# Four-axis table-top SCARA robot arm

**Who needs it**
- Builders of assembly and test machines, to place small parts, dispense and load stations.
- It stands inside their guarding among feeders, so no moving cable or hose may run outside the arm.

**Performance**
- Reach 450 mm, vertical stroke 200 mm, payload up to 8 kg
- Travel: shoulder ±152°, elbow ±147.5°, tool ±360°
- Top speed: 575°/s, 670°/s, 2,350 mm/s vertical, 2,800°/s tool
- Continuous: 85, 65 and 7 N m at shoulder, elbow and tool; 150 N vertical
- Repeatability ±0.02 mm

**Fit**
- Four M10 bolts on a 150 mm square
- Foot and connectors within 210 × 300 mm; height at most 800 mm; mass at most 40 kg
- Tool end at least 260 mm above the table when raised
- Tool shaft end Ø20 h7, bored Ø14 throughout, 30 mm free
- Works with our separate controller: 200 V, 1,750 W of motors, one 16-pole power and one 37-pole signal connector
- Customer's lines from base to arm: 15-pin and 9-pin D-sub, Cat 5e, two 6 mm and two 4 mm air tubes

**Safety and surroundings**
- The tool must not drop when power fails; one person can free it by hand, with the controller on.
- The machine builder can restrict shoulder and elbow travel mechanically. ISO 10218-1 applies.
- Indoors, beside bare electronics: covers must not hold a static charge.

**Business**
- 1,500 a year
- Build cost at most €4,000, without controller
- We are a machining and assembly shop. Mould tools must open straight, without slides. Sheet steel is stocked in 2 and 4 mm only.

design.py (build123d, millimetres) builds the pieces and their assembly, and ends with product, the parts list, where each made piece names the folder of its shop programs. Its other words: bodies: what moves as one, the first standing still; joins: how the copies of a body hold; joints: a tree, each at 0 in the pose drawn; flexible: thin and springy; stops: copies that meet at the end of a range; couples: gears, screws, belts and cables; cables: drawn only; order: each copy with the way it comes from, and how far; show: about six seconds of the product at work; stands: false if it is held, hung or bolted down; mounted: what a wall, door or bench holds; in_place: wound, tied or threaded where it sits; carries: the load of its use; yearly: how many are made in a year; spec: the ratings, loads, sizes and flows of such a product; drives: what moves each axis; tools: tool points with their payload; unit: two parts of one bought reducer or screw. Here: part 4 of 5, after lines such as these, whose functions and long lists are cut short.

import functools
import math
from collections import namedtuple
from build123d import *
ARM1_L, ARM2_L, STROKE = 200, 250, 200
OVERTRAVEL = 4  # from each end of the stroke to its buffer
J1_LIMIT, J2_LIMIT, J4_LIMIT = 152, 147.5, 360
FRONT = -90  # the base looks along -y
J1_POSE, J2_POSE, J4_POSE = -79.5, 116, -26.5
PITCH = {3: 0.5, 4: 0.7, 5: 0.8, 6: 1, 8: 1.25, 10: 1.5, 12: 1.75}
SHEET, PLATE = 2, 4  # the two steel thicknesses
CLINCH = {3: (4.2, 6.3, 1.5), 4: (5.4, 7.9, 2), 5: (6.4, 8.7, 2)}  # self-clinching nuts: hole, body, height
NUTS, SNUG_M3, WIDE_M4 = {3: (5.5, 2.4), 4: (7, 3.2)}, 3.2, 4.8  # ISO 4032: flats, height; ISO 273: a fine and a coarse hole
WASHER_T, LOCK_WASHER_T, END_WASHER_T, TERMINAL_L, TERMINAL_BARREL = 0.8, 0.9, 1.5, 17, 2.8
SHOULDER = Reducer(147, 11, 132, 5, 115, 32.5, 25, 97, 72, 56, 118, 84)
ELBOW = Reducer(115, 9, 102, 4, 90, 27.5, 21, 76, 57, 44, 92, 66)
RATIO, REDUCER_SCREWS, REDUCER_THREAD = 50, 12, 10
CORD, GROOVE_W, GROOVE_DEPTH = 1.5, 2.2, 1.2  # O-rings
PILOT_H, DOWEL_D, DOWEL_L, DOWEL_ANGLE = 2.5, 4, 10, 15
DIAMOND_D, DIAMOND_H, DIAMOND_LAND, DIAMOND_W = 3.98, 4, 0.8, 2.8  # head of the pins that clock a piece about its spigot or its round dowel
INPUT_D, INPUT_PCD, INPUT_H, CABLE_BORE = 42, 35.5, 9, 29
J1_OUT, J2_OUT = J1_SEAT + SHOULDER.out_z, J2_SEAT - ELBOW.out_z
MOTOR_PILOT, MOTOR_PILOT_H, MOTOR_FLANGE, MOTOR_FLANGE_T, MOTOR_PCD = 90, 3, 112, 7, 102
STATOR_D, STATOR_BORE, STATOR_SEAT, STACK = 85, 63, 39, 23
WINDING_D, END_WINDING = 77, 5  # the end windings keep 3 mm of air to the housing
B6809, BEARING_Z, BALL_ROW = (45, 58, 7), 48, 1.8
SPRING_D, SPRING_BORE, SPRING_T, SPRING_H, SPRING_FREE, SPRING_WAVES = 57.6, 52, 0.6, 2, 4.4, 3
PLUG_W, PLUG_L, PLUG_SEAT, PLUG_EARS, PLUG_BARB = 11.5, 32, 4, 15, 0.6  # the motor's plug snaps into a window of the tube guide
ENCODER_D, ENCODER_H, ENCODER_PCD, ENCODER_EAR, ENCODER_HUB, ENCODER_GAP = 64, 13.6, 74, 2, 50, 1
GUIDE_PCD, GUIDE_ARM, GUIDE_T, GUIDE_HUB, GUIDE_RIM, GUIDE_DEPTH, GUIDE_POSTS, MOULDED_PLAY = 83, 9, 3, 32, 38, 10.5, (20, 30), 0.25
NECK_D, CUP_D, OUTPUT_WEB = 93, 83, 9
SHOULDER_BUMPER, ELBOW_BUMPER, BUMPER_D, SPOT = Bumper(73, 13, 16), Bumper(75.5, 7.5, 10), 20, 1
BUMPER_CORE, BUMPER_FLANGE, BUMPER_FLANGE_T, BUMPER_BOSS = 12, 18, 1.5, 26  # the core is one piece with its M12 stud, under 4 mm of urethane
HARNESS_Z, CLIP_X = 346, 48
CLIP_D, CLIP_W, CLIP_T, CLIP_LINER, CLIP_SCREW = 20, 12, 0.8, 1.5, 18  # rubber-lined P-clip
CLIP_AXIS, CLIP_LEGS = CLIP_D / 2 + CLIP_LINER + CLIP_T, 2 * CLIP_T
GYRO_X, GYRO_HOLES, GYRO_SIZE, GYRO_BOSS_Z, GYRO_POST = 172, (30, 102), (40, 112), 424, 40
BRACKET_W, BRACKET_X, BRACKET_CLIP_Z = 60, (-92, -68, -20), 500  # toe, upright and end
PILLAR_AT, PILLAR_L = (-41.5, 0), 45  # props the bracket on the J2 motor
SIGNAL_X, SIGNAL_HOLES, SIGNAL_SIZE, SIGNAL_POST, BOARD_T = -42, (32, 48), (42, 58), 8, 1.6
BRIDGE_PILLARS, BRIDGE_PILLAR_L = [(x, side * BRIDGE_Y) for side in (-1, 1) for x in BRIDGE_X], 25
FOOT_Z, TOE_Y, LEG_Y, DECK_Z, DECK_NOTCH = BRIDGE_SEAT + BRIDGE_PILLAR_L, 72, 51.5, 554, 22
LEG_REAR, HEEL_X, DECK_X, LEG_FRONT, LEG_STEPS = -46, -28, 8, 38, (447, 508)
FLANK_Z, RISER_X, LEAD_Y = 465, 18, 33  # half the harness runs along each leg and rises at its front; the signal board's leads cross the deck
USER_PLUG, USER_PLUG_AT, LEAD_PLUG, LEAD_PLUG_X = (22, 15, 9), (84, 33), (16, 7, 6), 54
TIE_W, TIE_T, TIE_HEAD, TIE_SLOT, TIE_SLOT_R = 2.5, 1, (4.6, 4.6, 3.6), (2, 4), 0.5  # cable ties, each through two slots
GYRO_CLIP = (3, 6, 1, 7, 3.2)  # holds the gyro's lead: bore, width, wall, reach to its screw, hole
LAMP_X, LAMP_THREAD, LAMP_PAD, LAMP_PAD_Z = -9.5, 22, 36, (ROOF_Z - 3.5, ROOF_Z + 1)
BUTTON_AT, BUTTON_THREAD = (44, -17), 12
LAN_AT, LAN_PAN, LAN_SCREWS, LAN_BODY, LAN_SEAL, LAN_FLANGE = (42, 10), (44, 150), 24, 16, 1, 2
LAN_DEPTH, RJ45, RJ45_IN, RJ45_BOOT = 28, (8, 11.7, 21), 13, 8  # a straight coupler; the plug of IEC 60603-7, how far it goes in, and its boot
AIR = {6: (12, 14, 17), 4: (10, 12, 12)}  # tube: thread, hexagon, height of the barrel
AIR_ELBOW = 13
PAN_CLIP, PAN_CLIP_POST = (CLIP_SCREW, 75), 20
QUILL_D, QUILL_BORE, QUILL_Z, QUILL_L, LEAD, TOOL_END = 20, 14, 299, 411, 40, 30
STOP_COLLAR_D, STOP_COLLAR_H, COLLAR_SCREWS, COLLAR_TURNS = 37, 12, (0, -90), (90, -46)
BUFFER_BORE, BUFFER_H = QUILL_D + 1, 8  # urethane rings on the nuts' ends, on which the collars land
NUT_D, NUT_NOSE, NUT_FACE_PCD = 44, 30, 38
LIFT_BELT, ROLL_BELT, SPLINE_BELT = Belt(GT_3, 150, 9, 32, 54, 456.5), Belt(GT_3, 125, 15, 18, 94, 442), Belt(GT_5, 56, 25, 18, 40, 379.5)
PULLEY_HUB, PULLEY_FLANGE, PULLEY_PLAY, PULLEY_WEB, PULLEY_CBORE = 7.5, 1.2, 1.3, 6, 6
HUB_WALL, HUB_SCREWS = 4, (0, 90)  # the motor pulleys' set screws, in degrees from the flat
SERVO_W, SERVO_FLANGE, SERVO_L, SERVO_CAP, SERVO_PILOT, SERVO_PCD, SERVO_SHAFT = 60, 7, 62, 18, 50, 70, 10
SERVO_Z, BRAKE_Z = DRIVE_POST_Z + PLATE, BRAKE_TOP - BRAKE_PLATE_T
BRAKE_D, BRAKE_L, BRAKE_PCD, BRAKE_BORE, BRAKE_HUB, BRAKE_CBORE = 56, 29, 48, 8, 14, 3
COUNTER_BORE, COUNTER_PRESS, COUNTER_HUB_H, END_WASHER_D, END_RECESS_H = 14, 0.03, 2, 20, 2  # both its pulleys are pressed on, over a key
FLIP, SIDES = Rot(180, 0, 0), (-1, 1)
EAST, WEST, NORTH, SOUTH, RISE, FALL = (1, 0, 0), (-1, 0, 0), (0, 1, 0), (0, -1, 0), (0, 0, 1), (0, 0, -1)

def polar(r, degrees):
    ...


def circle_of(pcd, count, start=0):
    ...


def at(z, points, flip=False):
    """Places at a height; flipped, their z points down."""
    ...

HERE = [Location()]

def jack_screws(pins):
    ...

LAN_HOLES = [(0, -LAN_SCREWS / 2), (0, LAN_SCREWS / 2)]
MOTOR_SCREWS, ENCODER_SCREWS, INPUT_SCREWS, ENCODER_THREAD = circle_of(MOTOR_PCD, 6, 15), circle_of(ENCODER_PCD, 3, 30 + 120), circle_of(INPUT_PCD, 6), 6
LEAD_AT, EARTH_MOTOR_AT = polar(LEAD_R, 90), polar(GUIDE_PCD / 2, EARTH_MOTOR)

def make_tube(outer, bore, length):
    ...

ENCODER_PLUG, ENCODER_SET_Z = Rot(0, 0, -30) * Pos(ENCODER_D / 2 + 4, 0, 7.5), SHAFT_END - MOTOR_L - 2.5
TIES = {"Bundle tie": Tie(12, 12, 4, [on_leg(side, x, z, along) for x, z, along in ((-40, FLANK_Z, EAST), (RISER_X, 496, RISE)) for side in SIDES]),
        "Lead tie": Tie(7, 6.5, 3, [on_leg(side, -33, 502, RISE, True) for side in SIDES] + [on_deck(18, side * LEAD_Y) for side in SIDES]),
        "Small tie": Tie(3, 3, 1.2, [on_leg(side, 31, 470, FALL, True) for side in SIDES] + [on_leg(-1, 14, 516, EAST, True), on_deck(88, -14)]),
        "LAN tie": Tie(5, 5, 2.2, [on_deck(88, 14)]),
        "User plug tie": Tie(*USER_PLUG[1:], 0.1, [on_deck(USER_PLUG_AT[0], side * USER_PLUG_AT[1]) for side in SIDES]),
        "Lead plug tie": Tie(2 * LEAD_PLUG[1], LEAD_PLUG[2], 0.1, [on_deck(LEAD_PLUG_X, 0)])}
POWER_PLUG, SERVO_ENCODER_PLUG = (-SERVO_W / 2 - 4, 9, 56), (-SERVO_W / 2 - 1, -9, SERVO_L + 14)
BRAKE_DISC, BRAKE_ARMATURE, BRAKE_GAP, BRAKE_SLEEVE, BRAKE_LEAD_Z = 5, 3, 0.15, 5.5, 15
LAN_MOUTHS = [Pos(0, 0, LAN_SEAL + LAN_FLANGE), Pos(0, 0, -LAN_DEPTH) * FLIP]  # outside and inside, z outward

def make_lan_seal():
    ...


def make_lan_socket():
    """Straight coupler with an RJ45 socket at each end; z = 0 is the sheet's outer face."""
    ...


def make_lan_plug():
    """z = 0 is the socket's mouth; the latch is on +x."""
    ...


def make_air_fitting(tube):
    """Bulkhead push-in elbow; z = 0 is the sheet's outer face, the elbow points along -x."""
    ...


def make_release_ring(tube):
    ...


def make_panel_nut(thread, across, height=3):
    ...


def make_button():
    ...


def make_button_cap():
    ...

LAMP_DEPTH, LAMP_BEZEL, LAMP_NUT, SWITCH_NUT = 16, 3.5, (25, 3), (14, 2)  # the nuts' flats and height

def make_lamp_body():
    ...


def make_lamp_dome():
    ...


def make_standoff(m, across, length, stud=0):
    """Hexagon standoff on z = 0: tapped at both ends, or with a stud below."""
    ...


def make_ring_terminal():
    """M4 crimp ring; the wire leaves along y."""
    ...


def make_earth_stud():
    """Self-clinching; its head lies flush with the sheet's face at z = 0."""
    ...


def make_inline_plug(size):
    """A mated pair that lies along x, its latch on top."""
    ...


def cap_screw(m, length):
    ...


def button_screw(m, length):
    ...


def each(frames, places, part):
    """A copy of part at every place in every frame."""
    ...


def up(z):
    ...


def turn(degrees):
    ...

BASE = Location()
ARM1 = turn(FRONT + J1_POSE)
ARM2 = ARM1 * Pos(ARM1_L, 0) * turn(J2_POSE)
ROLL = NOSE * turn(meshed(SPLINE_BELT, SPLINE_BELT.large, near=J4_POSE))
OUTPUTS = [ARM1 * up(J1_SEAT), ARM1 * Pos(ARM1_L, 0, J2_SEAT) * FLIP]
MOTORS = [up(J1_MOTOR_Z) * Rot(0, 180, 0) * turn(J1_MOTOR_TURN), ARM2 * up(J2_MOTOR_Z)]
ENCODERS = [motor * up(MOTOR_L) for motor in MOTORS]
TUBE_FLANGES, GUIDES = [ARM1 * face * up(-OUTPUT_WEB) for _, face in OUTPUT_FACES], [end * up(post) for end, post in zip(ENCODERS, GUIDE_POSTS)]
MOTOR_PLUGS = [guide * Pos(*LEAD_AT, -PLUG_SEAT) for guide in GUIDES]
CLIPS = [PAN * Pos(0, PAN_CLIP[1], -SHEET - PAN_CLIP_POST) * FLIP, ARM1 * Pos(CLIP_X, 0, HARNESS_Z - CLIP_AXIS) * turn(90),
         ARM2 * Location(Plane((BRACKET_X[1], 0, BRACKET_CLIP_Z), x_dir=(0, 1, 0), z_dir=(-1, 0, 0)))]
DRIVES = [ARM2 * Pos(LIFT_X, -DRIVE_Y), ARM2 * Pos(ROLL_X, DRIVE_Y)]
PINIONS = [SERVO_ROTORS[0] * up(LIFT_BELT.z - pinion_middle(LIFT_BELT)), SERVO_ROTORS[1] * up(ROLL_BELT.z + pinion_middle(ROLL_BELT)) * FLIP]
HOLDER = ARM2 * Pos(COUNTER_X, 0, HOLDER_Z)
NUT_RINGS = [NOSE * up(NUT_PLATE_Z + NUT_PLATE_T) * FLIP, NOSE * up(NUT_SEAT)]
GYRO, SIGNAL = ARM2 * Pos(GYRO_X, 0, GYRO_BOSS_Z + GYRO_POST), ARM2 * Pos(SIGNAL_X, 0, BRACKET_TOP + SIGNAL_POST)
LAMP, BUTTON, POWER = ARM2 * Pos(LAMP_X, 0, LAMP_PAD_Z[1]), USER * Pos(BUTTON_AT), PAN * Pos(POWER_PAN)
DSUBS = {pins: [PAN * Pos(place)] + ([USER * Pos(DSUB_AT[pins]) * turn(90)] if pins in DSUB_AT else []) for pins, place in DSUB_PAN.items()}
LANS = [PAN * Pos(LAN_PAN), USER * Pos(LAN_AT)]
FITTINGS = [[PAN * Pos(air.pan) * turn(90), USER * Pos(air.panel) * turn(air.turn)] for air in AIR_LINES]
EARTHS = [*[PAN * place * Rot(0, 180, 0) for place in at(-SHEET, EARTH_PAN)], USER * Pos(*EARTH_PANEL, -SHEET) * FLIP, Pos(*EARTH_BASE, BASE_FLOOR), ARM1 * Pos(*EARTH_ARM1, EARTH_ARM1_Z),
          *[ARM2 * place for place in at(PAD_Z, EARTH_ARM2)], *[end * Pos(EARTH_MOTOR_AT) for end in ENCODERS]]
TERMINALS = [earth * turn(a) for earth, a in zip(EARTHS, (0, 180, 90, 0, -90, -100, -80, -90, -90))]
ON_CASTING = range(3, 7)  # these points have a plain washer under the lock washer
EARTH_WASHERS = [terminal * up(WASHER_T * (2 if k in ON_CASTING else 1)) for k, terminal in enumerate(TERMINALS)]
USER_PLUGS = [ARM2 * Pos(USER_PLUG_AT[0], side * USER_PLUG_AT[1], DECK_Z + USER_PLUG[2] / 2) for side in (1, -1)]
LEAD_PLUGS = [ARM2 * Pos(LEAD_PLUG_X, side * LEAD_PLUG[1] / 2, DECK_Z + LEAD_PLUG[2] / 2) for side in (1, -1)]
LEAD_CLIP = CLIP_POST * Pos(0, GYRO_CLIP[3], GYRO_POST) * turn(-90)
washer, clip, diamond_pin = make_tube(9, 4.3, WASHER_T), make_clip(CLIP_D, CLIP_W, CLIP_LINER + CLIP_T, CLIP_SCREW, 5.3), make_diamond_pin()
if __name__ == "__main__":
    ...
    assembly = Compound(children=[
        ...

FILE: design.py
        *[copy for pins in DSUBS for copy in each(DSUBS[pins], at(1, jack_screws(pins)), make_standoff(3, 5, 5, 6))],  # Jack screw
        *[copy for pins in DSUBS for copy in each(DSUBS[pins], [place * turn(30) for place in at(-SHEET, jack_screws(pins), flip=True)], make_panel_nut(3, *NUTS[3]))],  # Jack nut
        *each(LANS, HERE, make_lan_socket()),  # LAN socket
        *each(LANS, HERE, make_lan_seal()),  # LAN seal
        *each(LANS, LAN_MOUTHS[1:], make_lan_plug()),  # LAN plug
        *each(LANS, at(LAN_SEAL + LAN_FLANGE, LAN_HOLES), button_screw(3, 10)),  # LAN screw
        *each(LANS, at(-SHEET, LAN_HOLES, flip=True), make_panel_nut(3, *NUTS[3])),  # LAN nut
        *each(FITTINGS[0] + FITTINGS[1], HERE, make_air_fitting(6)),  # Air fitting 6
        *each(FITTINGS[0] + FITTINGS[1], HERE, make_release_ring(6)),  # Release ring 6
        *each(FITTINGS[0] + FITTINGS[1], HERE, make_panel_nut(*AIR[6][:2])),  # Fitting nut 6
        *each(FITTINGS[2] + FITTINGS[3], HERE, make_air_fitting(4)),  # Air fitting 4
        *each(FITTINGS[2] + FITTINGS[3], HERE, make_release_ring(4)),  # Release ring 4
        *each(FITTINGS[2] + FITTINGS[3], HERE, make_panel_nut(*AIR[4][:2])),  # Fitting nut 4
        BUTTON * make_button(),  # Brake release switch-1
        BUTTON * make_button_cap(),  # Brake release button-1
        BUTTON * up(-SHEET) * FLIP * make_panel_nut(BUTTON_THREAD, *SWITCH_NUT),  # Switch nut-1
        LAMP * make_lamp_body(),  # Lamp body-1
        LAMP * make_lamp_dome(),  # Lamp dome-1
        ARM2 * Pos(LAMP_X, 0, LAMP_PAD_Z[0]) * FLIP * make_panel_nut(LAMP_THREAD, *LAMP_NUT),  # Lamp nut-1
        *each(USER_PLUGS, HERE, make_inline_plug(USER_PLUG)),  # User plug
        *each(LEAD_PLUGS, HERE, make_inline_plug(LEAD_PLUG)),  # Lead plug

        *each(EARTHS[:3], [up(-SHEET)], make_earth_stud()),  # Earth stud
        *each(TERMINALS, HERE, make_ring_terminal()),  # Earth terminal
        *each([EARTH_WASHERS[k] for k in ON_CASTING], [up(-WASHER_T)], washer),  # Earth washer
        *each(EARTH_WASHERS, HERE, make_tube(7.6, 4.1, LOCK_WASHER_T)),  # Lock washer
        *each(EARTH_WASHERS[:3], [up(LOCK_WASHER_T)], make_panel_nut(4, *NUTS[4])),  # Earth nut
        *each([EARTH_WASHERS[k] for k in ON_CASTING], [up(LOCK_WASHER_T)], cap_screw(4, 8)),  # Earth screw
        *each(EARTH_WASHERS[7:], [up(LOCK_WASHER_T)], cap_screw(4, 6)),  # Motor earth screw
    ])


# ================================================================ harness
# The thirteen lines fill the clips, whose liners squeeze them. Each line's place in the bundle, seen from above as it rises into the outer arm; the inner arm's earth ends before that:
BUNDLE = {"J2 motor": (-0.7, 7.1), "roll motor": (7.4, 0.7), "blue air 6": (4.5, 5.3), "LAN": (-1.1, 2), "15-core": (-6, 3.9), "earth": (-4.4, 7.6), "inner earth": (-8.7, 1),
          "lift motor": (-0.4, -3), "white air 6": (5.3, -4.6), "blue air 4": (1.3, -7.7), "white air 4": (2.9, 0), "9-core": (-2.9, -7.2), "trunk": (-6.2, -2.8)}
# The places of those that go on along the connector bracket's legs: over the middle of the tie, and off the sheet.
FLANK = {"roll motor": (-3, 9), "blue air 6": (2.9, 8.5), "LAN": (-3, 2.5), "15-core": (3, 2.8),
         "lift motor": (-3.5, 2.5), "white air 6": (0.5, 9), "blue air 4": (4, 5.4), "white air 4": (-4, 7), "9-core": (1.2, 2.3)}
BASE_LOOP_Z, BASE_LOOP_R, ARM1_LEVEL_X, ELBOW_BEND_R = 33, 35, 85, 32
ARCH_Z, ARCH_R = 552, (CLIP_AXIS - BRACKET_X[1]) / 2  # the bundle arches back over the signal board to its clip
FLANK_BEND_R = 28  # then half of it passes each side of the J2 motor
# the signal board's sockets, from its middle
SOCKETS = {"trunk": (-13, 0), "J2 encoder": (0, -23), "lift encoder": (14, -13), "roll encoder": (14, 13), "gyro": (14, 0),
           "lift brake": (4, -13), "roll brake": (4, 13), "lamp": (0, 23), "button": (4, 0)}
GYRO_SOCKET = (0, -30)


def point(place, p=(0, 0, 0)):
    return [round(v, 3) for v in (place * Pos(*p)).position]


def heading(place, d):
    return [round(v, 4) for v in ((place * Pos(*d)).position - place.position).normalized()]


def way(body, place, *stations):
    """Stations of a cable, each a point and a heading in the frame place."""
    return [[body, point(place, p), heading(place, d)] for p, d in stations]


def backward(stations):
    return [[body, p, [-v for v in d]] for body, p, d in reversed(stations)]


def bent(place, radius, degrees, side):
    """The frame at the end of a bend that leaves place along its z; side counts from its x."""
    return place * turn(side) * Pos(radius, 0) * Rot(0, degrees, 0) * Pos(-radius, 0) * turn(-side)


def trunk(line):
    """A line's way through both joints, from the clip in the base through the clip in the inner arm to the clip behind J2."""
    a, b = BUNDLE[line]
    (u, v, _), (x, y, _) = ((turn(degrees) * Pos(a, b)).position for degrees in (J2_POSE, FRONT + J1_POSE + J2_POSE))
    rear, low, bend = CLIPS[0].position.Y - CLIP_AXIS, BASE_LOOP_Z + y, BASE_LOOP_Z + BASE_LOOP_R
    mouth1, mouth2 = J1_OUT + OUTPUT_WEB, J2_OUT - OUTPUT_WEB
    return (way("base", BASE, ((x, rear - y, PAN_CLIP[1] + CLIP_W / 2), FALL), ((x, rear - y, bend), FALL), ((x, rear - BASE_LOOP_R, low), SOUTH), ((x, BASE_LOOP_R, low), SOUTH), ((x, y, bend), RISE))
            + way("inner arm", ARM1, ((u, v, mouth1), RISE), ((HARNESS_Z - mouth1, v, HARNESS_Z - u), EAST), ((ARM1_LEVEL_X, v, HARNESS_Z - u), EAST),
                  ((ARM1_L - ELBOW_BEND_R, v, mouth2 - ELBOW_BEND_R - u), EAST), ((ARM1_L + u, v, mouth2), RISE))
            + [station for frame in (*ARCH, CLIPPED) for station in way("outer arm", frame, ((a, b, 0), RISE))])


ARCH = [ARM2 * up(ARCH_Z), *[bent(ARM2 * up(ARCH_Z), ARCH_R, degrees, 180) for degrees in (90, 180)]]
CLIPPED = ARCH[-1] * up(ARCH_Z - BRACKET_CLIP_Z + CLIP_W / 2)


def parted(line):
    """On below that clip, where the bundle parts to both sides."""
    a, b = BUNDLE[line]
    return trunk(line) + way("outer arm", bent(CLIPPED, FLANK_BEND_R, 90, 90 if b > 0 else -90), ((a, b, 0), RISE))


def flank(line):
    """On through both ties of a leg."""
    (over, off), k = FLANK[line], BUNDLE[line][1] > 0
    return parted(line) + in_arm(*[((x, SIDES[k] * (LEG_Y + off), FLANK_Z + over), EAST) for x in (LEG_REAR, RISER_X - FLANK_BEND_R)]) + tied("Bundle tie", 2 + k, SIDES[k] * over, off)


def tied(name, k, x=0, z=None):
    """Through the k-th tie of its kind: in its middle, or at x across it and z off the sheet."""
    return way("outer arm", ARM2 * TIES[name].places[k], ((x, 0, z or TIES[name].height / 2), NORTH))


def clipped(place, bore, width, wall):
    return way("outer arm", place, *[((0, side * width / 2, bore / 2 + wall), NORTH) for side in SIDES])


def in_base(*stations):
    return way("base", BASE, *stations)


def in_arm(*stations):
    return way("outer arm", ARM2, *stations)


def from_socket(place, depth, x=0):
    """Out of the back of a connector in the base."""
    return way("base", place, ((x, 0, -depth), FALL))


def to_socket(place, depth, x=0):
    return way("outer arm", place, ((x, 0, -depth), RISE))


def from_board(socket, x=0):
    return way("outer arm", SIGNAL * Pos(SOCKETS[socket]), ((x, 0, BOARD_T), RISE))


def air_tube(k, between):
    inside, outside = (-6, 0, -AIR_ELBOW), (-12, 0, -AIR_ELBOW)
    return way("base", FITTINGS[k][0], (inside, WEST), (outside, WEST)) + between + way("outer arm", FITTINGS[k][1], (outside, EAST), (inside, EAST))


def plug_end(place, size, end, y=0):
    """At the rear (-1) or front (1) end of an in-line plug, heading forward."""
    return way("outer arm", place, ((end * size[0] / 2, y, 0), EAST))


def cable(d, colour, through):
    return {"d": d, "finish": f"{colour} rubber", "through": through}


def encoder_plug(body, k):
    return way(body, ENCODERS[k] * ENCODER_PLUG, ((5, 0, 0), WEST))


def motor_plug(body, k):
    return way(body, MOTOR_PLUGS[k], ((0, 0, PLUG_L), FALL))


def motor_lead(body, k):
    return way(body, MOTOR_PLUGS[k], ((0, 0, 0), FALL)) + way(body, MOTORS[k], ((*LEAD_AT, STATOR_SEAT + END_WINDING), FALL))


def lan_plug(body, k):
    return way(body, LANS[k] * LAN_MOUTHS[1], ((0, 0, RJ45[2] - RJ45_IN + RJ45_BOOT), FALL))


def to_terminal(body, k):
    return way(body, TERMINALS[k], ((0, TERMINAL_L, TERMINAL_BARREL), SOUTH))


def earth_wire(through):
    return cable(2.5, "#7fa82a", through)


def motor_earth(body, k):
    """The earth core of a joint motor's lead, from its plug to the housing."""
    return earth_wire(way(body, MOTOR_PLUGS[k], ((3.5, 3.5, 0), FALL)) + way(body, ENCODERS[k], ((8, 42, 7.5), (0.8, 0.2, -0.5)), ((44, 42, 17.5), (1, -0.3, -0.7)), ((47, 39, 9.5), (-0.2, -0.3, -0.8))) + to_terminal(body, 7 + k))


def servo_plug(k, plug):
    return way("outer arm", DRIVES[k] * up(SERVO_Z), (plug, FALL))


def brake_end(k):
    """From the tie low on a leg to the brake, well under the belts."""
    side = SIDES[k]
    return tied("Small tie", k) + in_arm(((33, 48 * side, 445), (0.2, 0, -1))) + way("outer arm", DRIVES[k], ((-BRAKE_D / 2, 0, BRAKE_Z - BRAKE_LEAD_Z), EAST))


def lamp_wires(colour, y):
    return [cable(1.6, colour, from_board("lamp", -y) + in_arm(((-12, 22 + y, 557), (1, -0.1, 0.3))) + tied("Lead tie", 3, 2.7, 1.6 + 0.8 * y) + plug_end(LEAD_PLUGS[0], LEAD_PLUG, -1, y)),
            cable(1.6, colour, plug_end(LEAD_PLUGS[0], LEAD_PLUG, 1, y) + in_arm(((70, 3 + y, 563), (0.3, -0.1, 1))) + way("outer arm", LAMP, ((0, 2 * y, -LAMP_DEPTH), RISE)))]


CABLES = [
    # in the base; the J1 motor's cable, its encoder's lead and the base's earth wire hang in service loops
    cable(5, "orange", from_socket(POWER, 10, -24) + in_base(((26, 103, 173), FALL), ((26, 63, 50), (0.1, -1, 0))) + motor_plug("base", 0)),
    cable(5, "orange", motor_lead("base", 0)),
    motor_earth("base", 0),
    cable(3, "grey", from_socket(DSUBS[37][0], 9, 18) + in_base(((-19, 109, 149), (0, -0.1, -1)), ((-39, 60, 78), (-0.6, -1, 0.3))) + encoder_plug("base", 0)),
    earth_wire(from_socket(POWER, 10, -32) + in_base(((44, 116, 215), (0.3, 0, -1)), ((55, 129, 159), (0.1, 0.5, -1))) + to_terminal("base", 0)),
    earth_wire(backward(to_terminal("base", 1)) + in_base(((14, 88, 17), (-1, -0.4, 0)), ((-33, 112, 17), (0.5, 1, 0))) + to_terminal("base", 3)),
    # through the joints
    earth_wire(from_socket(POWER, 10, 32) + in_base(((-15, 104, 110), (0.2, -0.5, -1))) + trunk("inner earth")[:8] + way("inner arm", ARM1, ((100, -26, 328), (-1, -0.9, -0.8))) + to_terminal("inner arm", 4)),
    earth_wire(from_socket(POWER, 10, 28) + parted("earth") + in_arm(((-62, 44, 469), (0.4, 0.6, -1))) + to_terminal("outer arm", 5)),
    cable(5, "orange", from_socket(POWER, 10, -6) + trunk("J2 motor") + in_arm(((-80, 14, 481), (0.1, 1, -0.7)), ((-73, 31, 477), (0.9, 1, -0.1)))
          + tied("Lead tie", 1, -0.6, 3.7) + in_arm(((-25, 41, 550), (1, -0.3, 0.7)), ((-9, 38, 551), (1, -0.1, -0.5))) + motor_plug("outer arm", 1)),
    cable(5, "orange", from_socket(POWER, 10, 3) + in_base(((-3, 104, 130), (-0.2, 0.2, -1))) + flank("lift motor") + in_arm(((47, -47, 538), (0.4, 1, 0.5)), ((55, -31, 538), (0.7, 1, -0.7))) + servo_plug(0, POWER_PLUG)),
    cable(5, "orange", from_socket(POWER, 10, 12) + flank("roll motor") + in_arm(((40, 58, 537), (1, -0.5, 0.7)), ((54, 48, 538), (1, -0.9, -0.7))) + servo_plug(1, POWER_PLUG)),
    cable(6.5, "grey", from_socket(DSUBS[37][0], 9) + in_base(((-13, 103, 138), (0, -0.1, -1))) + trunk("trunk") + in_arm(((-70, -35, 443), (0.8, -1, -0.1)), ((-45, -44, 451), (1, 0.3, 0.7)))
          + tied("Lead tie", 0) + in_arm(((-39, -27, 553), (-0.6, 1, 0.7)), ((-50, -9, 553), (-0.6, 1, -0.7))) + backward(from_board("trunk"))),
    cable(5.5, "black", from_socket(DSUBS[15][0], 9) + in_base(((-1, 99, 96), (-0.1, 0.4, -1))) + flank("15-core") + in_arm(((23, 57, 524), (0.5, 0.1, 1)), ((40, 55, 545), (1, -0.5, 0.8))) + plug_end(USER_PLUGS[0], USER_PLUG, -1)),
    cable(4.5, "black", from_socket(DSUBS[9][0], 9) + flank("9-core") + in_arm(((41, -54, 542), (0.9, 0.4, 1)), ((59, -40, 558), (1, 1, 0.3))) + plug_end(USER_PLUGS[1], USER_PLUG, -1)),
    cable(5, "#2f7d5b", backward(lan_plug("base", 0)) + in_base(((-36, 85, 142), (1, -0.5, -0.9))) + flank("LAN") + in_arm(((42, 53, 533), (0.7, -0.7, 1)), ((55, 36, 552), (0.8, -0.9, 1))) + tied("LAN tie", 0)
          + in_arm(((122, 36, 552), (0.8, 1, -0.9)), ((129, 41, 523), (0.1, -0.7, -1)), ((131, 24, 516), (0.2, -1, 0.2))) + lan_plug("outer arm", 1)),
    cable(6, "#2a62b8", air_tube(0, flank("blue air 6") + in_arm(((16, 60, 572), (0.6, -0.5, 1))))),
    cable(6, "white", air_tube(1, in_base(((1, 120, 92), (-0.3, -0.3, -1))) + flank("white air 6") + in_arm(((15, -56, 553), (0.3, 0.6, 1))))),
    cable(4, "#2a62b8", air_tube(2, flank("blue air 4") + in_arm(((9, -56, 565), (0.3, 0.2, 1)), ((28, -46, 590), (1, 0.4, 0.6))))),
    cable(4, "white", air_tube(3, in_base(((1, 112, 100), (0.4, -0.2, -1))) + flank("white air 4") + in_arm(((19, -66, 557), (-0.1, 0.3, 1))))),
    # in the outer arm
    cable(5, "orange", motor_lead("outer arm", 1)),
    motor_earth("outer arm", 1),
    earth_wire(backward(to_terminal("outer arm", 6)) + in_arm(((-32, 47, 443), (0, -0.3, 1))) + tied("Lead tie", 1, 2.2, 1.3) + in_arm(((8, 38, 556), (1, -0.4, 0.5)))
               + tied("Lead tie", 3, -2.2, 3.7) + in_arm(((41, 64, 589), (-0.1, -0.3, 1)), ((50, 34, 598), (0.9, -1, -0.4))) + to_terminal("outer arm", 2)),
    cable(5.5, "black", plug_end(USER_PLUGS[0], USER_PLUG, 1) + in_arm(((110, 26, 562), (0.8, -1, 0.3)), ((112, 3, 562), (-0.6, -1, -0.1)), ((83, -7, 568), (-1, 0.3, 0.7))) + to_socket(DSUBS[15][1], 9)),
    cable(4.5, "black", plug_end(USER_PLUGS[1], USER_PLUG, 1) + in_arm(((117, -21, 552), (0.4, 1, -0.1)), ((114, -4, 553), (-0.9, 1, 0.4)), ((101, 0, 561), (-1, -0.3, 0.8))) + to_socket(DSUBS[9][1], 9)),
    cable(3, "grey", from_board("J2 encoder") + in_arm(((-37, -26, 544), (1, -0.5, 0.5))) + tied("Small tie", 2) + in_arm(((41, -28, 489), (-0.2, 1, -0.7))) + encoder_plug("outer arm", 1)),
    cable(3, "grey", from_board("lift encoder") + in_arm(((-11, -22, 554), (1, -0.5, 0.5))) + tied("Lead tie", 2, 1.4, 4.8) + in_arm(((39, -37, 559), (1, -0.1, -0.1))) + servo_plug(0, SERVO_ENCODER_PLUG)),
    cable(3, "grey", from_board("roll encoder") + in_arm(((-19, 18, 549), (1, 0.5, 0.7))) + tied("Lead tie", 3, 0.3, 4.9) + servo_plug(1, SERVO_ENCODER_PLUG)),
    cable(3, "grey", from_board("gyro") + in_arm(((4, -25, 556), (1, -0.7, 0.1))) + tied("Lead tie", 2, -2, 1.5) + in_arm(((50, -23, 559), (1, 0.3, 0))) + tied("Small tie", 3)
          + in_arm(((122, -27, 552), (0.8, -0.6, -1)), ((139, -40, 520), (0.6, -0.3, -1))) + clipped(LEAD_CLIP, *GYRO_CLIP[:3]) + in_arm(((173, -32, 479), (-0.1, 0.3, -1))) + way("outer arm", GYRO, ((*GYRO_SOCKET, BOARD_T), FALL))),
    cable(2.5, "red", from_board("lift brake") + in_arm(((-10, -26, 554), (1, -0.5, 0.4))) + tied("Lead tie", 2, 2.2, 1.3) + in_arm(((30, -34, 557), (1, 0, 0.2))) + brake_end(0)),
    cable(2.5, "red", from_board("roll brake") + in_arm(((-4, 29, 555), (1, 0.4, 0.3))) + tied("Lead tie", 3, -2.2, 1.2) + in_arm(((33, 36, 557), EAST)) + brake_end(1)),
    *lamp_wires("red", -1), *lamp_wires("black", 1),
    cable(2.5, "red", from_board("button") + in_arm(((-9, -18, 556), (1, -0.6, 0.4))) + tied("Lead tie", 2, -1.5, 4.6) + plug_end(LEAD_PLUGS[1], LEAD_PLUG, -1)),
    cable(2.5, "red", plug_end(LEAD_PLUGS[1], LEAD_PLUG, 1) + in_arm(((126, 17, 544), (0.7, -0.6, -1))) + to_socket(BUTTON, 18)),
]


# ================================================================ the parts list
def made(folder, material, finish):
    return {"folder": folder, "material": material, "finish": finish}


def bought(name, material, finish, grams=None, threads=None):
    return {"bought": name, "material": material, "finish": finish, **({"grams": grams} if grams else {}), **({"threads": threads} if threads else {})}


def standard(name, finish="blackened steel"):
    return {"bought": name, "finish": finish}


def thread(d, start, end, male=False, pitch=None):
    return {"male": male, "d": d, "pitch": pitch or PITCH[d], "from": list(start), "to": list(end)}


def holes(d, points, start, end):
    return [thread(d, (x, y, start), (x, y, end)) for x, y in points]


def standoff(m, across, length, stud=0, material="brass", finish="nickel"):
    name = f"hex pillar M{m} x {length} with a stud of {stud}" if stud else f"hex pillar M{m} x {length}, tapped through"
    threads = [thread(m, (0, 0, length), (0, 0, length - min(length - 1, 8))), thread(m, (0, 0, 0), (0, 0, -stud), True)] if stud else holes(m, [(0, 0)], length, 0)
    return bought(f"{name}, {across} across flats, {material}", material, finish, threads=threads)


def reducer(axis, size, name, grams):
    face = MOTOR_PILOT_H - size.depth
    motor_holes = holes(4, [(x, -y) for x, y in MOTOR_SCREWS], face, face + REDUCER_THREAD + 1) if size.body > MOTOR_PILOT else None
    return {f"{axis} circular spline": bought(name, "steel", "steel", grams[0], motor_holes),
            f"{axis} flexspline": bought(name, "steel", "steel", grams[1], holes(size.screw, circle_of(size.out_pcd, REDUCER_SCREWS), size.out_z, size.out_z - REDUCER_THREAD)),
            f"{axis} wave generator": bought(name, "steel", "steel", grams[2], holes(3, INPUT_SCREWS, face - INPUT_H, face - INPUT_H + 8)),
            f"{axis} flange O-ring": standard(f"ORING {size.flange_ring}x{CORD}", "black rubber"), f"{axis} output O-ring": standard(f"ORING {size.out_ring}x{CORD}", "black rubber")}


def frameless(axis):
    name = "frameless servo motor 85 x 23, potted windings, 200 V 750 W, 2.4 N m"
    return {f"{axis} stator": bought(name, "steel", "dark grey steel", 361), f"{axis} windings": bought(name, "copper", "copper", 100), f"{axis} magnet rotor": bought(name, "steel", "nickel", 191)}


def pinion(belt, bore, material, kind, angles=()):
    return bought(f"timing pulley {belt.form.pitch}GT, {belt.small} teeth, for a {belt.width} mm belt, bore {bore} H7, flanged, {kind}", material, material,
                  threads=[thread(3, (*polar(bore / 2 + HUB_WALL, a), PULLEY_HUB / 2), (*polar(bore / 2, a), PULLEY_HUB / 2)) for a in angles])


def timing_belt(belt):
    return bought(f"timing belt {belt.teeth * belt.form.pitch}-{belt.form.pitch}GT-{belt.width}, glass cord", "rubber", "black rubber")


def bumper(piece, size):
    name = f"polyurethane stop bumper {BUMPER_D} x {size.height}, bonded on a 10.9 steel core with a hex socket and an M12 x {size.stud} stud"
    return {piece: bought(name, "TPU", "black plastic"), f"{piece} core": bought(name, "steel", "blackened steel", threads=[thread(BUMPER_CORE, (0, 0, 0), (0, 0, -size.stud), True)])}


def buffer(d):
    return bought(f"urethane washer {d} x {BUFFER_BORE} x {BUFFER_H}, Shore A 90", "TPU", "black plastic")


def air_fitting(tube, colour):
    size, across, height = AIR[tube]
    name = f"bulkhead push-in elbow for {tube} mm tube, M{size} x 1, 10 bar"
    return {f"Air fitting {tube}": bought(name, "brass", DARK_METAL, threads=[thread(size, (0, 0, -SHEET), (0, 0, height), True, 1)]), f"Release ring {tube}": bought(name, "acetal (POM)", colour),
            f"Fitting nut {tube}": panel_nut(size, across)}


def panel_nut(size, across, height=3):
    return bought(f"panel nut M{size} x 1, {across} across flats", "brass", "nickel", threads=[thread(size, (0, 0, 0), (0, 0, height), pitch=1)])


def copies(name, first, last=None):
    """Copies 1 to first, or first to last."""
    return [f"{name}-{k}" for k in (range(first, last + 1) if last else range(1, first + 1))]


def nth(name, count, k):
    """The k-th lot of count copies."""
    return copies(name, k * count + 1, (k + 1) * count)


def put(names, place=None, d=RISE, travel=40):
    step = {"put": [names] if isinstance(names, str) else names}
    return step if place is None else {**step, "from": heading(place, d), "travel": travel}


def group(name, steps, place, d, travel):
    return [{"group": name, "steps": steps}, put(f"@{name}", place, d, travel)]


def sealed_reducer(k, axis):
    motor = MOTORS[k]
    return [put([f"{axis} circular spline-1", f"{axis} flexspline-1", f"{axis} wave generator-1"]), put(f"{axis} flange O-ring-1", motor, RISE, 50), put(f"{axis} output O-ring-1", motor, FALL, 20)]


def motor_on(k, axis):
    """The rotor goes on its wave generator, and the wound housing over both."""
    n, motor = k + 1, MOTORS[k]
    return [*group(f"{axis} rotor", [put(f"Rotor shaft-{n}"), put(f"{axis} magnet rotor-1", motor, FALL, 50), put([f"Motor bearing inner-{n}", f"Motor bearing outer-{n}"], motor)], motor, RISE, 40),
            put(nth("Rotor screw", 6, k), motor, RISE, 85),
            *group(f"{axis} stator", [put(f"Motor housing-{n}"), put([f"{axis} stator-1", f"{axis} windings-1"], motor, FALL, 60), put(f"Cable bush-{n}", motor), put(f"Wave spring-{n}", motor, FALL, 70)], motor, RISE, 90),
            put(nth("Motor screw", 6, k), motor, RISE, 90), put([f"Encoder case-{n}", f"Encoder hub-{n}"], motor), put(nth("Encoder screw", 3, k), motor), put(f"Encoder set screw-{n}", motor, EAST, 20),
            *earthed(7 + k), put(copies(f"{axis} guide post", 3), motor), *group(f"{axis} guide", [put(f"Tube guide-{n}"), put(f"Motor plug-{n}", motor, FALL)], motor, RISE, 40), put(nth("Guide screw", 3, k), motor)]


def tube_in(k):
    """The tube goes in through arm 1's window once the joint is bolted up."""
    n, flange = k + 1, TUBE_FLANGES[k]
    return [*group(f"J{n} tube", [put(f"Tube flange-{n}"), put(f"Cable tube-{n}", flange, RISE, 20)], flange, FALL, 230), put(nth("Tube flange screw", 3, k), flange, FALL, 80)]


def belt_drive(k, axis):
    n, drive = k + 1, DRIVES[k]
    steps = [put(f"Motor plate-{n}"), put([f"Servo case-{n}", f"Servo encoder-{n}", f"Servo rotor-{n}"], drive, RISE, 70), put(f"Short servo screw-{n}", drive, RISE, 90),
             put(f"{axis} pinion-1", drive, FALL, 60), *[put(name, PINIONS[k] * turn(a), EAST, 15) for name, a in zip(nth("Pinion set screw", 2, k), HUB_SCREWS)],
             {"put": [f"{axis} belt-1"], "in_place": "wound"},
             put(nth("Brake spacer", 3, k), drive, FALL), put(nth("Servo screw", 3, k), drive, RISE, 100), put(f"Brake plate-{n}", drive, FALL), put(nth("Brake plate screw", 3, k), drive, FALL),
             put([f"Brake body-{n}", f"Brake armature-{n}", f"Brake disc-{n}"], drive, FALL), put(nth("Brake screw", 3, k), drive, FALL)]
    return [*group(f"{axis.lower()} drive", steps, drive, RISE, 110), put(nth("Slot washer", 3, k), drive, RISE, 90), put(nth("Slot screw", 3, k), drive, RISE, 100)]


def connector_fixings(k, kind):
    """The screws or nuts of the user sockets on the connector plate (0) or the user panel (1)."""
    return nth(f"Jack {kind}", 2, k + 1) + nth(f"Jack {kind}", 2, k + 3) + nth(f"LAN {kind}", 2, k)


EARTH_FIXINGS = copies("Earth nut", 3) + copies("Earth screw", 4) + copies("Motor earth screw", 2)
NUT_PINS = ["Dowel-1", "Diamond pin-3"]
ALL_TIES = [copy for name, tie in TIES.items() for copy in copies(name, len(tie.places))]


def earthed(k, d=RISE):
    """Terminal, washers, and nut or screw of one earth point."""
    plain = [f"Earth washer-{ON_CASTING.index(k) + 1}"] if k in ON_CASTING else []
    return [put(f"Earth terminal-{k + 1}", EARTHS[k], d, 70), *[put(name, EARTHS[k], RISE, 70) for name in (*plain, f"Lock washer-{k + 1}", EARTH_FIXINGS[k])]]


def user_lines(k, place):
    """Sockets and air fittings of the connector plate (0) or the user panel (1)."""
    n, lots = k + 1, (k + 1, k + 3)
    return [put([f"User socket 15-{n}", f"User socket 9-{n}", f"LAN socket-{n}", f"LAN seal-{n}"], place), put(connector_fixings(k, "screw"), place), put(connector_fixings(k, "nut"), place, FALL),
            put(f"LAN plug-{n}", place, FALL, 20),
            *[put([f"Air fitting {tube}-{m}", f"Release ring {tube}-{m}"], place, FALL) for tube in AIR for m in lots], put([f"Fitting nut {tube}-{m}" for tube in AIR for m in lots], place)]


LIGHT_PAINT, PLATED, DARK_METAL, BRIGHT_SCREW = "#c8c8c7 paint", "#787673 satin nickel", "dark grey steel", "stainless steel"
QUILL_UNIT = "ball screw spline 20 x 40, hollow shaft 411 long, bore 14, ends to order, with rotary screw nut and support bearing"
SPLINE_UNIT = "rotary ball spline nut 20 with support bearing"
SERVO = "AC servo motor 200 V 200 W, 0.64 N m, 6000 rpm, 60 mm flange, long shaft 10 with a keyed end 8 to order, battery-less absolute encoder"
BRAKE, ENCODER = "spring-applied brake 1 N m, 24 V, bore 8, 56 x 29", "battery-less absolute encoder 23 bit, hollow shaft 45, 5 V"
COUPLER = "straight panel coupler RJ45 Cat 5e, a socket at each end, with its flange seal"
SWITCH, PILOT_LAMP = "momentary panel push button 12 mm, 24 V 2 A", "LED dome lamp 24 V 20 mA, orange, M22"
PULLEY_THREADS, TOOL_POINT = holes(3, circle_of(NUT_FACE_PCD, 6), 0, 8), point(ROLL, (0, 0, QUILL_Z))
SHOULDER_GEAR, ELBOW_GEAR = ([f"{axis} {part}-1" for part in ("wave generator", "flexspline")] for axis in ("J1", "J2"))


def rotor(k, axis):
    n = k + 1
    return [f"{axis} wave generator-1", f"{axis} magnet rotor-1", f"Rotor shaft-{n}", f"Motor bearing inner-{n}", f"Encoder hub-{n}", f"Encoder set screw-{n}", *nth("Rotor screw", 6, k)]

def on_arm2(k, axis):
    n = k + 1
    return [f"{part}-{n}" for part in ("Servo case", "Servo encoder", "Motor plate", "Short servo screw", "Brake plate", "Brake body", "Brake armature")] + [f"{axis} belt-1"]


def hinge(name, on, moves, place, **more):
    return {"name": name, "type": "hinge", "on": on, "moves": moves, "at": point(place), "axis": [0, 0, 1], **more}


product = {
    "name": "SCARA robot, 450 mm reach, 8 kg",
    "yearly": 1500,
    "pieces": {
        "Base": made("base", "aluminium A356", LIGHT_PAINT),
        "Inner arm": made("inner_arm", "aluminium A356", LIGHT_PAINT),
        "Outer arm": made("outer_arm", "aluminium A356", LIGHT_PAINT),
        "Cover": made("cover", "ABS", PLATED),
        "Cover lug": made("cover_lug", "aluminium 6061-T6", "aluminium"),
        "Nose cover": made("nose_cover", "ABS", PLATED),
        "End cap": made("end_cap", "ABS", PLATED),
        "Joint plate": made("joint_plate", "ABS", PLATED),
        "Top ring": made("top_ring", "steel C45", "#8e8d8a chrome"),
        "Elbow ring": made("elbow_ring", "steel C45", "#8e8d8a chrome"),
        "Stop collar": made("stop_collar", "steel C45", "#8e8d8a chrome"),
        "Motor housing": made("motor_housing", "aluminium 6061-T6", "black anodised aluminium"),
        "Rotor shaft": made("rotor_shaft", "steel C45", "steel"),
        "Cable tube": made("cable_tube", "stainless steel 304", "stainless steel"),
        "Tube flange": made("tube_flange", "acetal (POM)", "white plastic"),
        "Tube guide": made("tube_guide", "acetal (POM)", "white plastic"),
        "Nut plate": made("nut_plate", "aluminium 6061-T6", "aluminium"),
        "Screw pulley": made("screw_pulley", "aluminium 6061-T6", "aluminium"),
        "Spline pulley": made("spline_pulley", "aluminium 6061-T6", "aluminium"),
        "Counter pulley": made("counter_pulley", "aluminium 6061-T6", "aluminium"),
        "Countershaft": made("countershaft", "steel C45", "steel"),
        "Countershaft holder": made("countershaft_holder", "aluminium 6061-T6", "aluminium"),
        "Motor plate": made("motor_plate", "mild steel S235", "zinc steel"),
        "Brake plate": made("brake_plate", "steel C45", "dark grey steel"),
        "Brake spacer": made("brake_spacer", "free-cutting steel 11SMnPb30", "blackened steel"),
        "Harness bracket": made("harness_bracket", "steel DC01", "zinc steel"),
        "Connector bracket": made("connector_bracket", "steel DC01", "zinc steel"),
        "Connector plate": made("connector_plate", "steel DC01", PLATED),
        "User panel": made("user_panel", "steel DC01", "#5a5957 satin nickel"),
        "Gasket": made("gasket", "foam", "black foam"),
        "Signal board": made("signal_board", "FR4", "green"),
        "Gyro board": made("gyro_board", "FR4", "green"),

        # Both reducers are ordered with the same input end, bore 29, so that one rotor shaft fits; their teeth, rollers, grease and oil seals aren't drawn
        **reducer("J1", SHOULDER, "strain wave reducer, high-torque hollow unit 32, 50 to 1, 140 N m average, peak 281, input end to order", (3060, 900, 270)),
        **reducer("J2", ELBOW, "strain wave reducer, high-torque hollow unit 25, 50 to 1, 72 N m average, peak 127, input end to order", (1428, 420, 200)),
        **frameless("J1"), **frameless("J2"),  # the J2 drive holds its motor to 600 W
        "Motor bearing outer": bought("thin section ball bearing 6809 2RS, 45 x 58 x 7", "steel", "steel", 22),
        "Motor bearing inner": bought("thin section ball bearing 6809 2RS, 45 x 58 x 7", "steel", "steel", 18),
        "Wave spring": {**bought(f"wave spring washer for bearing 6809, {SPRING_D} x {SPRING_BORE} x {SPRING_T}, free height {SPRING_FREE}, 45 N at {SPRING_H}", "spring steel", "blackened steel"), "flexible": True},
        "Cable bush": bought("push-in cable bush for an 8 mm hole and a 5 mm cable, 13 long", "rubber NBR", "black rubber"),
        "Motor plug": bought("snap-in panel socket with its plug, keyed and latched, 4 poles, 600 V 13 A", "PA6", "white plastic"),
        "User plug": bought("in-line plug and socket, keyed and latched, 16 poles, 50 V 2 A", "PA6", "white plastic"),
        "Lead plug": bought("in-line plug and socket, keyed and latched, 2 poles, 50 V 3 A", "PA6", "white plastic"),
        "Encoder case": bought(ENCODER, "aluminium", "black plastic", 60),
        "Encoder hub": bought(ENCODER, "steel", "steel", 75, [thread(3, (ENCODER_HUB / 2 + 2.5, 0, ENCODER_SET_Z), (B6809[0] / 2, 0, ENCODER_SET_Z))]),
        "Quill": bought(QUILL_UNIT, "steel", "chrome"),
        "Screw nut": bought(QUILL_UNIT, "steel", "steel", threads=PULLEY_THREADS),
        "Screw nut ring": bought(QUILL_UNIT, "steel", "steel"),
        "Spline nut": bought(SPLINE_UNIT, "steel", "steel", threads=PULLEY_THREADS),
        "Spline nut ring": bought(SPLINE_UNIT, "steel", "steel"),
        "Circlip": {**bought("shaft circlip DIN 471 20 x 1.2, groove 19 x 1.3", "spring steel", "blackened steel"), "flexible": True},
        "Upper buffer": buffer(STOP_COLLAR_D), "Lower buffer": buffer(NUT_NOSE - 1),
        "Servo case": bought(SERVO, "aluminium", "black paint", 640),
        "Servo encoder": bought(SERVO, "PA6-GF30", "#7a1f1a plastic", 60),
        "Servo rotor": bought(SERVO, "steel", "steel", 240),
        "Brake body": bought(BRAKE, "steel", "blackened steel", 254),
        "Brake armature": bought(BRAKE, "steel", "zinc steel", 51),
        "Brake disc": bought(BRAKE, "steel", "dark grey steel", 25),
        **{f"{axis} pinion": pinion(belt, SERVO_SHAFT, "aluminium", "with a hub", HUB_SCREWS) for axis, belt in (("Lift", LIFT_BELT), ("Roll", ROLL_BELT))},
        "Counter pinion": pinion(SPLINE_BELT, COUNTER_BORE, "steel", "no hub, with a keyway"),
        "Lift belt": timing_belt(LIFT_BELT), "Roll belt": timing_belt(ROLL_BELT), "Spline belt": timing_belt(SPLINE_BELT),
        "Counter bearing outer": standard("BEARING 6203", "steel"), "Counter bearing inner": standard("BEARING 6203", "steel"),
        "Sleeve": bought("bearing spacer sleeve 17 x 23 x 12, steel", "steel", "steel"),
        "Gasket spacer": bought("spacer sleeve 4.3 x 7 x 4, steel", "steel", "zinc steel"),
        "Key": bought("parallel key DIN6885 A 5 x 5 x 14", "steel", "steel"),
        **bumper("Bumper", SHOULDER_BUMPER), **bumper("J2 bumper", ELBOW_BUMPER),
        "Harness clip": bought("long-leg cable clamp for a 20 mm bundle, cushioned steel, M5", "steel", "black rubber", 10),
        "Lead clip": bought("nylon P-clip 3 mm, 6 wide, M3, black", "PA6", "black plastic"),
        **{name: bought(f"cable tie {TIE_W} x 100, nylon, 80 N, drawn round {tie.width:g} x {tie.height:g}", "PA6", "black plastic") for name, tie in TIES.items()},

        "Power socket": bought("rectangular bulkhead connector, size 16 A, 16 poles and earth, 250 V 16 A", "aluminium", "grey paint", 130),
        "Signal socket": bought("D-sub socket 37 poles, keyed shell", "steel", DARK_METAL, 22),
        "User socket 15": bought("D-sub socket 15 poles, keyed shell", "steel", DARK_METAL, 10),
        "User socket 9": bought("D-sub socket 9 poles, keyed shell", "steel", DARK_METAL, 7),
        "LAN socket": bought(COUPLER, "PBT-GF30", "black plastic", 12), "LAN seal": bought(COUPLER, "silicone", "#c4501c rubber"),
        "LAN plug": bought("modular plug 8P8C, Cat 5e, with a short boot", "PC", "clear"),
        **air_fitting(6, "#3a3a3c plastic"), **air_fitting(4, "#b9b9b6 plastic"),
        "Brake release switch": bought(SWITCH, "brass", DARK_METAL, 12, [thread(BUTTON_THREAD, (0, 0, 0), (0, 0, -12), True, 1)]),
        "Brake release button": bought(SWITCH, "PA6", "grey plastic", 1), "Switch nut": panel_nut(BUTTON_THREAD, *SWITCH_NUT),
        "Lamp body": bought(PILOT_LAMP, "brass", PLATED, 24, [thread(LAMP_THREAD, (0, 0, 0), (0, 0, -10), True, 1)]),
        "Lamp dome": bought(PILOT_LAMP, "PC", "#c4501c plastic", 4), "Lamp nut": panel_nut(LAMP_THREAD, *LAMP_NUT),
        "Earth terminal": bought("insulated earth lug M4 for 1.5 mm2", "copper", "tin"), "Earth stud": standard("STUD M4x10", DARK_METAL), "Earth nut": standard("ISO4032 M4", "zinc steel"),
        "Lock washer": bought("spring lock washer M4, DIN 127 B, 4.1 x 7.6 x 0.9", "spring steel", "zinc steel"), "Earth washer": standard("ISO7089 M4", "zinc steel"),

        "Clip standoff": standoff(5, 8, PAN_CLIP_POST), **{f"J{k} guide post": standoff(4, 7, length, 6) for k, length in enumerate(GUIDE_POSTS, 1)},
        "Board standoff": standoff(3, 5.5, SIGNAL_POST, 6), "Gyro post": standoff(3, 5.5, GYRO_POST, 6), "User standoff": standoff(4, 8, 10, 6, finish=DARK_METAL), "Jack screw": standoff(3, 5, 5, 6),
        **{name: standoff(4, 7, length, 6, "steel", "zinc steel") for name, length in (("Bracket pillar", PILLAR_L), ("Foot pillar", BRIDGE_PILLAR_L))},
        "Jack nut": standard("ISO4032 M3", "zinc steel"), "LAN nut": standard("ISO4032 M3", "zinc steel"),
        "Panel insert": standard("INSERT M4x4", "brass"), **{f"Clinch nut M{m}": standard(f"CLINCH M{m}", "zinc steel") for m in CLINCH}, "Dowel": standard("ISO2338 4x10", "steel"),
        "Diamond pin": bought(f"diamond locating pin, hardened, shank {DOWEL_D} m6 x {DOWEL_L / 2:g}, head {DIAMOND_D} x {DIAMOND_H}", "steel", "steel"),
        "Slot washer": standard("ISO7089 M4", "zinc steel"), "End washer": bought("large or penny washer M5, 20 x 1.5, zinc steel", "steel", "zinc steel"),
        "Top ring screw": standard("ISO4762 M5x30"), "Stop bolt": standard("ISO4762 M8x10"), "Thread plug": standard("ISO4026 M8x10", BRIGHT_SCREW), "J1 stop bolt": standard("ISO4762 M10x12"),
        "Tube flange screw": standard("ISO7380 M3x10"), "Guide screw": standard("ISO7380 M4x8"), "Blanking screw": standard("ISO7380 M4x6", BRIGHT_SCREW),
        "J1 output screw": standard("ISO4762 M5x16"), "J2 output screw": standard("ISO4762 M4x16"), "Elbow ring screw": standard("ISO4762 M4x20"),
        "Motor screw": standard("ISO4762 M4x16"), "Rotor screw": standard("ISO4762 M3x10"), "Encoder screw": standard("ISO4762 M3x6"), "Encoder set screw": standard("ISO4026 M3x5"),
        "Nut flange screw": standard("ISO4762 M4x12"), "Nut plate screw": standard("ISO4762 M4x16"), "Pulley screw": standard("ISO4762 M3x12"), "Collar set screw": standard("ISO4026 M4x8"),
        "Slot screw": standard("ISO4762 M4x12"), "Servo screw": standard("ISO4762 M4x16"), "Short servo screw": standard("ISO4762 M4x12"),
        "Pinion set screw": standard("ISO4026 M3x4"), "Motor earth screw": standard("ISO4762 M4x6", "zinc steel"),
        "Brake plate screw": standard("ISO7380 M4x10"), "Brake screw": standard("ISO4762 M3x30"), "End screw": standard("ISO7380 M5x10"),
        "Bracket screw": standard("ISO4762 M4x8"), "Board screw": standard("ISO4762 M3x6"), "Clip screw": standard("ISO7380 M5x8", BRIGHT_SCREW), "Earth screw": standard("ISO4762 M4x8", "zinc steel"),
        "End cap screw": standard("ISO4762 M4x10", BRIGHT_SCREW), "Joint plate screw": standard("ISO7380 M4x10", BRIGHT_SCREW), "Cover screw": standard("ISO4762 M4x12", BRIGHT_SCREW),
        "Nose cover screw": standard("ISO4762 M3x8", BRIGHT_SCREW), "Panel screw": standard("ISO4762 M4x6", BRIGHT_SCREW), "LAN screw": standard("ISO7380 M3x10", BRIGHT_SCREW),
        "Connector plate screw": standard("ISO7380 M4x12", BRIGHT_SCREW), "Power socket screw": standard("ISO4762 M3x8", BRIGHT_SCREW),
    },
    "bodies": {
        "base": ["Base-1"],
        "J1 rotor": rotor(0, "J1"),
        "inner arm": ["Inner arm-1", "J1 flexspline-1", "J2 flexspline-1", "J1 output O-ring-1", "J2 output O-ring-1", "Bumper-1", "Bumper core-1", *copies("Blanking screw", 2), *copies("Diamond pin", 2),
                      *copies("Cable tube", 2), *copies("Tube flange", 2), *copies("Tube flange screw", 6),
                      *copies("J1 output screw", 12), *copies("J2 output screw", 12), *copies("Stop bolt", 2), *copies("Thread plug", 4), "Harness clip-2", "Clip screw-2",
                      *copies("End cap", 2), *copies("End cap screw", 8), *copies("Joint plate", 2), *copies("Joint plate screw", 8), "Earth terminal-5", "Earth washer-2", "Lock washer-5", "Earth screw-2"],
        "outer arm": ["Outer arm-1", "J2 circular spline-1", "J2 flange O-ring-1", "J2 stator-1", "J2 windings-1", "Motor housing-2", "Motor bearing outer-2", "Wave spring-2", "Encoder case-2", "Cable bush-2", "Motor plug-2", "Elbow ring-1",
                      *nth("Motor screw", 6, 1), *nth("Encoder screw", 3, 1), *copies("Elbow ring screw", 12), "J2 bumper-1", "J2 bumper core-1",
                      "Tube guide-2", *copies("J2 guide post", 3), *nth("Guide screw", 3, 1), "Earth terminal-9", "Lock washer-9", "Motor earth screw-2", *copies("User plug", 2), *copies("Lead plug", 2),
                      "Screw nut ring-1", "Spline nut ring-1", "Nut plate-1", *copies("Nut flange screw", 8), *copies("Nut plate screw", 3), *NUT_PINS,
                      *on_arm2(0, "Lift"), *on_arm2(1, "Roll"), *copies("Slot washer", 9), *copies("Slot screw", 9), *copies("Servo screw", 6), *copies("Brake spacer", 6),
                      *copies("Brake plate screw", 6), *copies("Brake screw", 6), "Spline belt-1", "Countershaft holder-1", *copies("Counter bearing outer", 2),
                      "Harness bracket-1", "Bracket pillar-1", *copies("Bracket screw", 7), "Harness clip-3", "Clip screw-3", "Clinch nut M5-1", *copies("Clinch nut M3", 5, 8),
                      "Connector bracket-1", *copies("Foot pillar", 4), *ALL_TIES, "Lead clip-1",
                      *copies("Earth terminal", 6, 7), *copies("Earth washer", 3, 4), *copies("Lock washer", 6, 7), *copies("Earth screw", 3, 4), "Earth stud-3", "Earth terminal-3", "Lock washer-3", "Earth nut-3",
                      "Signal board-1", "Gyro board-1", *copies("Board standoff", 4), *copies("Gyro post", 5), *copies("Board screw", 8),
                      "Cover-1", *copies("Cover lug", 4), *copies("Cover screw", 4), "Nose cover-1", *copies("Nose cover screw", 6), "Lamp body-1", "Lamp dome-1", "Lamp nut-1",
                      "User panel-1", *copies("Panel insert", 6), *copies("Panel screw", 6), *copies("User standoff", 4), "User socket 15-2", "User socket 9-2", "LAN socket-2", "LAN seal-2", "LAN plug-2",
                      *connector_fixings(1, "screw"), *connector_fixings(1, "nut"), *copies("Clinch nut M4", 4), "Brake release switch-1", "Brake release button-1", "Switch nut-1",
                      *[f"{part} {tube}-{n}" for part in ("Air fitting", "Release ring", "Fitting nut") for tube in AIR for n in (2, 4)]],
        "J2 rotor": rotor(1, "J2"),
        "lift rotor": ["Servo rotor-1", "Brake disc-1", "Lift pinion-1", *nth("Pinion set screw", 2, 0)],
        "roll rotor": ["Servo rotor-2", "Brake disc-2", "Roll pinion-1", *nth("Pinion set screw", 2, 1)],
        "countershaft": ["Countershaft-1", "Counter pulley-1", "Counter pinion-1", *copies("Key", 2), "End washer-1", "End screw-1", "Sleeve-1", *copies("Counter bearing inner", 2)],
        "screw nut": ["Screw nut-1", "Screw pulley-1", *nth("Pulley screw", 6, 0), "Upper buffer-1"],
        "spline nut": ["Spline nut-1", "Spline pulley-1", *nth("Pulley screw", 6, 1), "Lower buffer-1"],
        "quill": ["Quill-1", *copies("Stop collar", 2), *copies("Collar set screw", 4), *copies("Circlip", 2)],
    },
    "joins": [
        *[[f"{axis} stator-1", f"Motor housing-{n}", "glue"] for n, axis in ((1, "J1"), (2, "J2"))],
        *[[f"{axis} magnet rotor-1", f"Rotor shaft-{n}", "glue"] for n, axis in ((1, "J1"), (2, "J2"))],
        *[[f"Motor bearing inner-{n}", f"Rotor shaft-{n}", "press"] for n in (1, 2)],
        *[[f"Cable tube-{n}", f"Tube flange-{n}", "press"] for n in (1, 2)],
        *[[name, "Inner arm-1", "press"] for name in copies("Diamond pin", 2)], *[[name, "Outer arm-1", "press"] for name in NUT_PINS],
        *[[name, "Countershaft-1", "press"] for name in ("Counter pinion-1", "Counter pulley-1", *copies("Counter bearing inner", 2))],
        ["Upper buffer-1", "Screw nut-1", "glue"], ["Lower buffer-1", "Spline nut-1", "glue"],
        *[[name, "Countershaft holder-1", "glue"] for name in copies("Counter bearing outer", 2)],
        *[[name, "Cover-1", "glue"] for name in copies("Cover lug", 4)],
        *[[name, "Cover-1", "press"] for name in copies("Panel insert", 6)],  # knurled, and melted in with a hot tip
        *[[f"Cable bush-{n}", f"Motor housing-{n}", "press"] for n in (1, 2)],
        *[[f"{plug}-{n}", f"{holder}-{n}", "snap"] for plug, holder in (("Motor plug", "Tube guide"), ("LAN plug", "LAN socket")) for n in (1, 2)],
        *[[name, "Connector bracket-1", "tie"] for name in ALL_TIES],
        ["User plug-1", "User plug tie-2", "tie"], ["User plug-2", "User plug tie-1", "tie"], *[[name, "Lead plug tie-1", "tie"] for name in copies("Lead plug", 2)],
        *[[name, "Harness bracket-1", "press"] for name in ("Clinch nut M5-1", *copies("Clinch nut M3", 5, 8))],
        *[[name, "Connector plate-1", "press"] for name in (*copies("Earth stud", 2), *copies("Clinch nut M3", 4))],
        *[[name, "User panel-1", "press"] for name in ("Earth stud-3", *copies("Clinch nut M4", 4))],
    ],
    # The hinges' ranges are the controller's. The bumpers meet the stop bolts at 153.7 (J1) and 148.7 degrees (J2) and squeeze 3.3 degrees further, before anything else meets.
    # Moved to other threads, the stop bolts restrict each side of J1 to 120.7, 90.7, 60.7 or 30.7 degrees, and of J2 to 137.7 or 126.7.
    # J3's range runs from buffer to buffer; the controller keeps to the stroke between them.
    "joints": [
        hinge("J1", "base", "inner arm", OUTPUTS[0], range=[-J1_LIMIT - J1_POSE, J1_LIMIT - J1_POSE]),
        hinge("J2", "inner arm", "outer arm", OUTPUTS[1], range=[-J2_LIMIT - J2_POSE, J2_LIMIT - J2_POSE]),
        hinge("J4", "outer arm", "spline nut", NUT_RINGS[1], range=[-J4_LIMIT, J4_LIMIT]),
        {"name": "J3", "type": "slide", "on": "spline nut", "moves": "quill", "at": point(NUT_RINGS[1]), "axis": [0, 0, 1], "range": [-STROKE - OVERTRAVEL, OVERTRAVEL]},
        hinge("J1 rotor", "base", "J1 rotor", MOTORS[0]),
        hinge("J2 rotor", "outer arm", "J2 rotor", MOTORS[1]),
        hinge("screw nut", "outer arm", "screw nut", NUT_RINGS[0]),
        hinge("lift rotor", "outer arm", "lift rotor", DRIVES[0] * up(SERVO_Z)),
        hinge("countershaft", "outer arm", "countershaft", HOLDER),
        hinge("roll rotor", "outer arm", "roll rotor", DRIVES[1] * up(SERVO_Z)),
    ],
    "stops": [{"joint": "J3", "at": -STROKE - OVERTRAVEL, "between": ["Stop collar-2", "Upper buffer-1"]}, {"joint": "J3", "at": OVERTRAVEL, "between": ["Stop collar-1", "Lower buffer-1"]}],
    "couples": [
        {"follows": "J1 rotor", "drive": "J1", "ratio": -RATIO, "between": SHOULDER_GEAR, "unit": True},
        {"follows": "J2 rotor", "drive": "J2", "ratio": RATIO, "between": ELBOW_GEAR, "unit": True},
        # The screw nut also turns with J4, degree for degree, so that the quill keeps its height; here it follows J3 alone
        {"follows": "screw nut", "drive": "J3", "ratio": -360 / LEAD, "between": ["Screw nut-1", "Quill-1"], "unit": True},
        {"follows": "lift rotor", "drive": "screw nut", "between": ["Lift pinion-1", "Screw pulley-1"], "belt": "Lift belt-1"},
        {"follows": "countershaft", "drive": "J4", "between": ["Counter pinion-1", "Spline pulley-1"], "belt": "Spline belt-1"},
        {"follows": "roll rotor", "drive": "countershaft", "between": ["Roll pinion-1", "Counter pulley-1"], "belt": "Roll belt-1"},
    ],
    # J1 and J2: 50 to 1 at 72 %. J3: 54 to 32 and a lead of 40, at 90 %. J4: 94 to 18 and 40 to 18, at 96 %.
    "drives": [
        {"joint": "J1", "by": ["J1 stator-1", "J1 magnet rotor-1"], "rated": 85, "peak": 250, "speed": 575},
        {"joint": "J2", "by": ["J2 stator-1", "J2 magnet rotor-1"], "rated": 65, "peak": 127, "speed": 670},
        {"joint": "J3", "by": ["Servo case-1", "Servo rotor-1"], "rated": 150, "peak": 450, "speed": 2350, "brake": True, "with": "J4"},
        {"joint": "J4", "by": ["Servo case-2", "Servo rotor-2"], "rated": 7, "peak": 21, "speed": 2800, "brake": True},
    ],
    "tools": [{"on": "Quill-1", "at": TOOL_POINT, "payload_kg": 8}],
